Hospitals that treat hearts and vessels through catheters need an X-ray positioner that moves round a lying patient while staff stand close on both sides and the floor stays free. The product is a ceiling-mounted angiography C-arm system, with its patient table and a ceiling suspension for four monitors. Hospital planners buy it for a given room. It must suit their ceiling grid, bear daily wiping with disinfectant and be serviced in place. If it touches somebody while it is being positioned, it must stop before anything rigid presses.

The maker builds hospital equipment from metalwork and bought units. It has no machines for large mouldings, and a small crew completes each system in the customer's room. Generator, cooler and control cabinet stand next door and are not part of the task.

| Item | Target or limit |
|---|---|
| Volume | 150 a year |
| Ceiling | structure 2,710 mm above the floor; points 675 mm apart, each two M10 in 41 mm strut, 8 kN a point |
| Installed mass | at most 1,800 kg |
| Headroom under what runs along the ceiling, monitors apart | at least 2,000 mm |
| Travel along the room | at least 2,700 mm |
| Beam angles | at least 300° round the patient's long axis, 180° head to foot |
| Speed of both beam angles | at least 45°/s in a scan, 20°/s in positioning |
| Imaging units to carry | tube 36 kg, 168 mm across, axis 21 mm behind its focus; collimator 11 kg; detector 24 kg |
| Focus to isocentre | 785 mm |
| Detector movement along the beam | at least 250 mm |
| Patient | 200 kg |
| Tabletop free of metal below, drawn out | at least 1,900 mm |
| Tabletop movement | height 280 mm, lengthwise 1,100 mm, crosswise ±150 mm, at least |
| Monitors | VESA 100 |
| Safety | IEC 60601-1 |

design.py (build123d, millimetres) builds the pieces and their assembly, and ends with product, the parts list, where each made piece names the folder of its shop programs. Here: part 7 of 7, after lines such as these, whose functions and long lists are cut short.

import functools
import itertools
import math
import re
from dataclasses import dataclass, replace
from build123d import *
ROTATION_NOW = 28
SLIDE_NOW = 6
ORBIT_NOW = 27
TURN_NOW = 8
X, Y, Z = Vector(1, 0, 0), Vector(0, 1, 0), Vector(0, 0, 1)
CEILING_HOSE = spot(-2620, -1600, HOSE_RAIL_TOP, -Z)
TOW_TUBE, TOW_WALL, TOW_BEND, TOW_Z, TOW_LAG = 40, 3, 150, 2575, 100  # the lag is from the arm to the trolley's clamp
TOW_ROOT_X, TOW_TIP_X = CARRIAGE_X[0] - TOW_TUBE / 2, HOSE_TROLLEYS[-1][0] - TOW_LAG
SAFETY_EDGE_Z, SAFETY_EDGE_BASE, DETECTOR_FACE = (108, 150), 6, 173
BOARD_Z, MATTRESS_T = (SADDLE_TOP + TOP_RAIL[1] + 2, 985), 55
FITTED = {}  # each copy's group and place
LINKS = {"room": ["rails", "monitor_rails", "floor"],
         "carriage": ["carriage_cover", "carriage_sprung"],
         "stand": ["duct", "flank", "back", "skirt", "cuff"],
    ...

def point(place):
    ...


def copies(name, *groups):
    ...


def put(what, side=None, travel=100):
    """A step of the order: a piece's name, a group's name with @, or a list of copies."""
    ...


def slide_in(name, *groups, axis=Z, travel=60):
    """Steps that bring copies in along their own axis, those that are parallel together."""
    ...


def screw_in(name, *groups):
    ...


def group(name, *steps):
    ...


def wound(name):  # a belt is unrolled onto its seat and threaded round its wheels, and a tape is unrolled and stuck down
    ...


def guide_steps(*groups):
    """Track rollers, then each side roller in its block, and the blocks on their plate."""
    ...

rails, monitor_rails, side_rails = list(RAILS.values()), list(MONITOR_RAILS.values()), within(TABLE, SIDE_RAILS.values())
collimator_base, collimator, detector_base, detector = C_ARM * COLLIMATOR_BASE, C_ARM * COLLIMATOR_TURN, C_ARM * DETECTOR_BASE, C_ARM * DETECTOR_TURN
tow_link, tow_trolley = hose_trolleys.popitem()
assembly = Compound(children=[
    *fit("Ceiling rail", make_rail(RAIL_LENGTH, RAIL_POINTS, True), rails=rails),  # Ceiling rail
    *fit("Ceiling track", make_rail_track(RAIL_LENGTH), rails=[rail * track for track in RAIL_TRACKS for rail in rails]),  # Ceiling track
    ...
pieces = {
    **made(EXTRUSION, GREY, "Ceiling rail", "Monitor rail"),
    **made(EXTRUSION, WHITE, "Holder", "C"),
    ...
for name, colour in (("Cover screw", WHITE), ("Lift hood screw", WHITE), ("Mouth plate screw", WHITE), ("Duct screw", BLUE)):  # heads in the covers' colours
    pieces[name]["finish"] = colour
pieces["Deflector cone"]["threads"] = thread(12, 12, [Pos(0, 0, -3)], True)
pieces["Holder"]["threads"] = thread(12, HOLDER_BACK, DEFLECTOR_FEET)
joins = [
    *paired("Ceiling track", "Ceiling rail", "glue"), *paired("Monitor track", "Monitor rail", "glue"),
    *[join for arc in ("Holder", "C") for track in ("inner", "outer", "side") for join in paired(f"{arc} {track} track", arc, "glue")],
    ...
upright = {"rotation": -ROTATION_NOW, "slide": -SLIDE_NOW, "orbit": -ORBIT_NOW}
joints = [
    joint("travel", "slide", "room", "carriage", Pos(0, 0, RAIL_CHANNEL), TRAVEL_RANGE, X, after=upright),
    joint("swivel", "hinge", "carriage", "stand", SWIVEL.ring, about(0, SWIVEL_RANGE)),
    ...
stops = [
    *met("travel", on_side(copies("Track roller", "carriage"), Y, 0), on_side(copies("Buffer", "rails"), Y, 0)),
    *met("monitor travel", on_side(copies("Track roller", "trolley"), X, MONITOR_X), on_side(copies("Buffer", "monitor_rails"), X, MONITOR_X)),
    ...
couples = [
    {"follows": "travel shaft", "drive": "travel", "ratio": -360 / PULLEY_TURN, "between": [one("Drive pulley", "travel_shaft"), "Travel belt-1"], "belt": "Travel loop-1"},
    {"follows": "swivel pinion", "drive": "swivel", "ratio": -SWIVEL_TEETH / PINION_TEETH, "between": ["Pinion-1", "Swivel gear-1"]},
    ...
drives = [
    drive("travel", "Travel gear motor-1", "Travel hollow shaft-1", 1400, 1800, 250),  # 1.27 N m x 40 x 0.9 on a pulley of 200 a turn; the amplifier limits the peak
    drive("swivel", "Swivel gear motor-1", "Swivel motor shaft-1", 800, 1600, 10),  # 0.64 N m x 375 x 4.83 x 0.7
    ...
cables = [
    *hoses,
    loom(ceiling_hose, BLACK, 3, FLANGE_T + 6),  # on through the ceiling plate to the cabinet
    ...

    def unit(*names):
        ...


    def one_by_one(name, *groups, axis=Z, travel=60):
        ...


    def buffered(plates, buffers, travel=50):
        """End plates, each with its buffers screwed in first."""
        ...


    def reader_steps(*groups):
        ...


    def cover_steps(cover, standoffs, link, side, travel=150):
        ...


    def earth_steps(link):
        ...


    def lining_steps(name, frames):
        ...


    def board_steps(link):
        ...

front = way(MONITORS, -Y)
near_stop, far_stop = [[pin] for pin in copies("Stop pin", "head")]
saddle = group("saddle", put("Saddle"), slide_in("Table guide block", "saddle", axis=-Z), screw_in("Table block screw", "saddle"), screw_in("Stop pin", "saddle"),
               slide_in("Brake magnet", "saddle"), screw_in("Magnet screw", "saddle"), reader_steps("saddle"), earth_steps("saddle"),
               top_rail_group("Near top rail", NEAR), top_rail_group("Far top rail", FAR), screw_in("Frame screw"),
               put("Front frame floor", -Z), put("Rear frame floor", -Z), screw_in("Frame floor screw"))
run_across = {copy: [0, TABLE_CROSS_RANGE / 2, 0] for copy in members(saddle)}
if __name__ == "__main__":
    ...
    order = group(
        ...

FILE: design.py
        group("turret", put("Turret plate"), put("Table post", Z), put(unit(("Large outer ring", "turret"), ("Large inner ring", "floor")), -Z), screw_in("Roller bar screw", "turret"),
              screw_in("Stop pin", "turret"), reader_steps("turret"), earth_steps("turret"), slide_in("Post rail"), screw_in("Table rail screw", "turret"), board_steps("turret"),
              slide_in("Backup supply"), screw_in("Backup supply screw"),
              slide_in("Cover bracket", "collar", axis=X), screw_in("Cover bracket screw", "collar")),
        put("@turret", Z), screw_in("Bearing ring screw", "floor"),
        group("pivot brake", put(unit("Pivot brake", "Pivot brake ring")), put("Brake plate", Z), screw_in("Brake coil screw")),
        put("@pivot brake", Z, 600), screw_in("Brake plate screw"), screw_in("Brake ring screw"),
        group("actuator", put(unit("Table actuator", "Actuator rod")), put("Post cap", Z, 250), screw_in("Actuator screw")), put("@actuator", Z, 520), screw_in("Post cap screw"),
        screw_in("Standoff 55"), one_by_one("Pedestal cover", axis=X, travel=250), screw_in("Cover screw", "pedestal"), slide_in("Pedestal grommet", travel=20),
        put("Pedestal collar", Z, 450), screw_in("Skirt screw", "collar"), put("Bellows", Z, 320),
        saddle, group("head", put("Head plate"), put("Head rib", -Z), put("Table leg", -Z), screw_in("Leg screw"), slide_in("Post block", axis=-Z), screw_in("Table block screw", "head"),
                      earth_steps("head"), wound("Cross tape"), slide_in("Head grommet", travel=30), put("Gutter seal", Z, 30),
                      slide_in("Table guide rail"), screw_in("Table rail screw", "head"), put(far_stop, Z), put("@saddle", -Y, 560), {**put(near_stop, Z), "aside": run_across},
                      cover_steps("Head cover", "Standoff 45", "head_cover", -Z, 600)),
        put("@head", Z, 560), screw_in("Rod screw"),
        group("top carriage", put("Top carriage"), put("Top cheek", -Z), slide_in("Block shim", axis=-Z), slide_in("Table guide block", "top", axis=-Z), slide_in("Reading block", axis=-Z), screw_in("Table block screw", "top"),
              slide_in("Brake magnet", "top"), screw_in("Magnet screw", "top"), earth_steps("top")),
        put("Brake bar", Z), put("@top carriage", X, 900), buffered(copies("Stop bar"), copies("Buffer", "frame"), 130), screw_in("Stop bar screw"),
        put("Board roller", Z), screw_in("Board roller screw"), slide_in("Top end bar"), screw_in("Top end screw"), screw_in("Table rail screw", "brake_bar"), screw_in("Earth pin"),
        slide_in("Rail sleeve"), slide_in("Accessory rail", axis=Y), screw_in("Accessory rail screw"),
        [put([console], X, 1200) for console in copies("Console")], slide_in("Stop button"), slide_in("Back-off button"), slide_in("Release button"),
        put("Table board", Z), screw_in("Table board screw"), put("Top bellows", Z), put("Mattress", Z), put("Foot switch", Z),
        # the monitors
        put("Monitor rail", -Z), screw_in("Ceiling screw", "monitor_rails"), lining_steps("Monitor track", monitor_rails), put(copies("Adapter plate", "monitor_rails"), -Z), screw_in("Ceiling plate screw", "monitor_rails"),
        put(unit("Cable rail", "Cable trolley"), -Z), slide_in("Hose rail screw", "monitor_rails", travel=60),
        group("trolley", put("Boom"), put("Trolley beam", Z), slide_in("Trolley side", axis=Y), slide_in("Boom plug"), slide_in("Boom grommet", travel=20), earth_steps("trolley"),
              guide_steps("trolley", "trolley_sprung"), screw_in("Roller block screw", "trolley"), slide_in("Shoulder screw", "trolley_sprung", travel=35),
              group("hanger", put("Hanger plate"), put(unit(("Turn outer ring", "trolley"), ("Turn inner ring", "monitors")), -Z), screw_in("Short ring screw", "trolley"), screw_in("Stop pin", "trolley")),
              put("@hanger", -Z), screw_in("Hanger screw")),
        put("@trolley", Y, 1250), buffered(copies("Rail end", "monitor_rails"), copies("Buffer", "monitor_rails")), screw_in("Rail end screw", "monitor_rails"),
        group("monitor frame", put("Monitor column"), put("Column flange", Z), put(unit("Monitor beam", "Display beam"), front), put("Monitor handle", front), put("VESA plate", front),
              put("Column plug", -Z), slide_in("Column grommet", travel=20), slide_in("Flange grommet", travel=20), earth_steps("monitors"), put("Warning lamp", Z), put(copies("Turn shim", "monitors"), Z)),
        put("@monitor frame", -Z), screw_in("Flange screw", "monitors"), slide_in("Friction plunger", travel=45),
        slide_in("Column box"), screw_in("Column box screw"), put("Monitor", front), put("Upper display", front), screw_in("VESA screw"),
    )["steps"]

    product = {
        "name": "Ceiling-mounted angiography C-arm system",
        "yearly": 150,
        "pieces": pieces,
        "bodies": {link: [copy for copy, (held_by, _) in FITTED.items() if held_by in (link, *groups)] for link, groups in LINKS.items()},
        "joins": joins,
        "joints": joints,
        "stops": stops,
        "couples": couples,
        "loops": [{"between": [tow_link, "carriage"], "type": "slot", "at": [TOW_TIP_X, CEILING_HOSE.position.Y, TOW_Z], "axis": [0, 1, 0], "along": [0, 0, 1]}],
        "slings": [["Bellows-1", "turret", "head"], ["Lift bellows-1", "c", "ram"], ["Top bellows-1", "top", "saddle"]],
        "drives": drives,
        "tools": [{"on": "Flat detector-1", "at": point(detector * Pos(0, 0, DETECTOR_FACE)), "payload_kg": 2},  # a drape or a calibration grid
                  {"on": "Table board-1", "at": [400, 0, BOARD_Z[1]], "payload_kg": 200}],
        "cables": cables,
        "order": order,
        "show": [{"move": {**upright, "table height": 30, "table long": -250, "monitor swivel": 15}, "seconds": 1.2},
                 {"move": {"rotation": -100 - ROTATION_NOW}, "seconds": 0.9},
                 {"move": {"rotation": 100 - ROTATION_NOW}, "seconds": 1.6, "steady": True},
                 {"move": {"rotation": -ROTATION_NOW, "travel": -500}, "seconds": 1},
                 {"move": {"swivel": 70, "detector turn": 70 - TURN_NOW, "collimator turn": TURN_NOW - 70, "travel": 0, "detector lift": -120}, "seconds": 1.2},
                 {"move": {"slide": -SLIDE_NOW - 12, "orbit": -ORBIT_NOW - 48, "detector lift": 0}, "seconds": 1.1}],
        "carries": [{"on": ["Table board-1"], "newtons": 2000}],
        "spec": {"grams": 1657000},
        "stands": False,
        "mounted": [copy for name in ("Ceiling rail", "Monitor rail", "Ceiling screw", "Ceiling plate", "Ceiling plate screw", "Adapter plate", "Floor plate") for copy in copies(name)],
    }
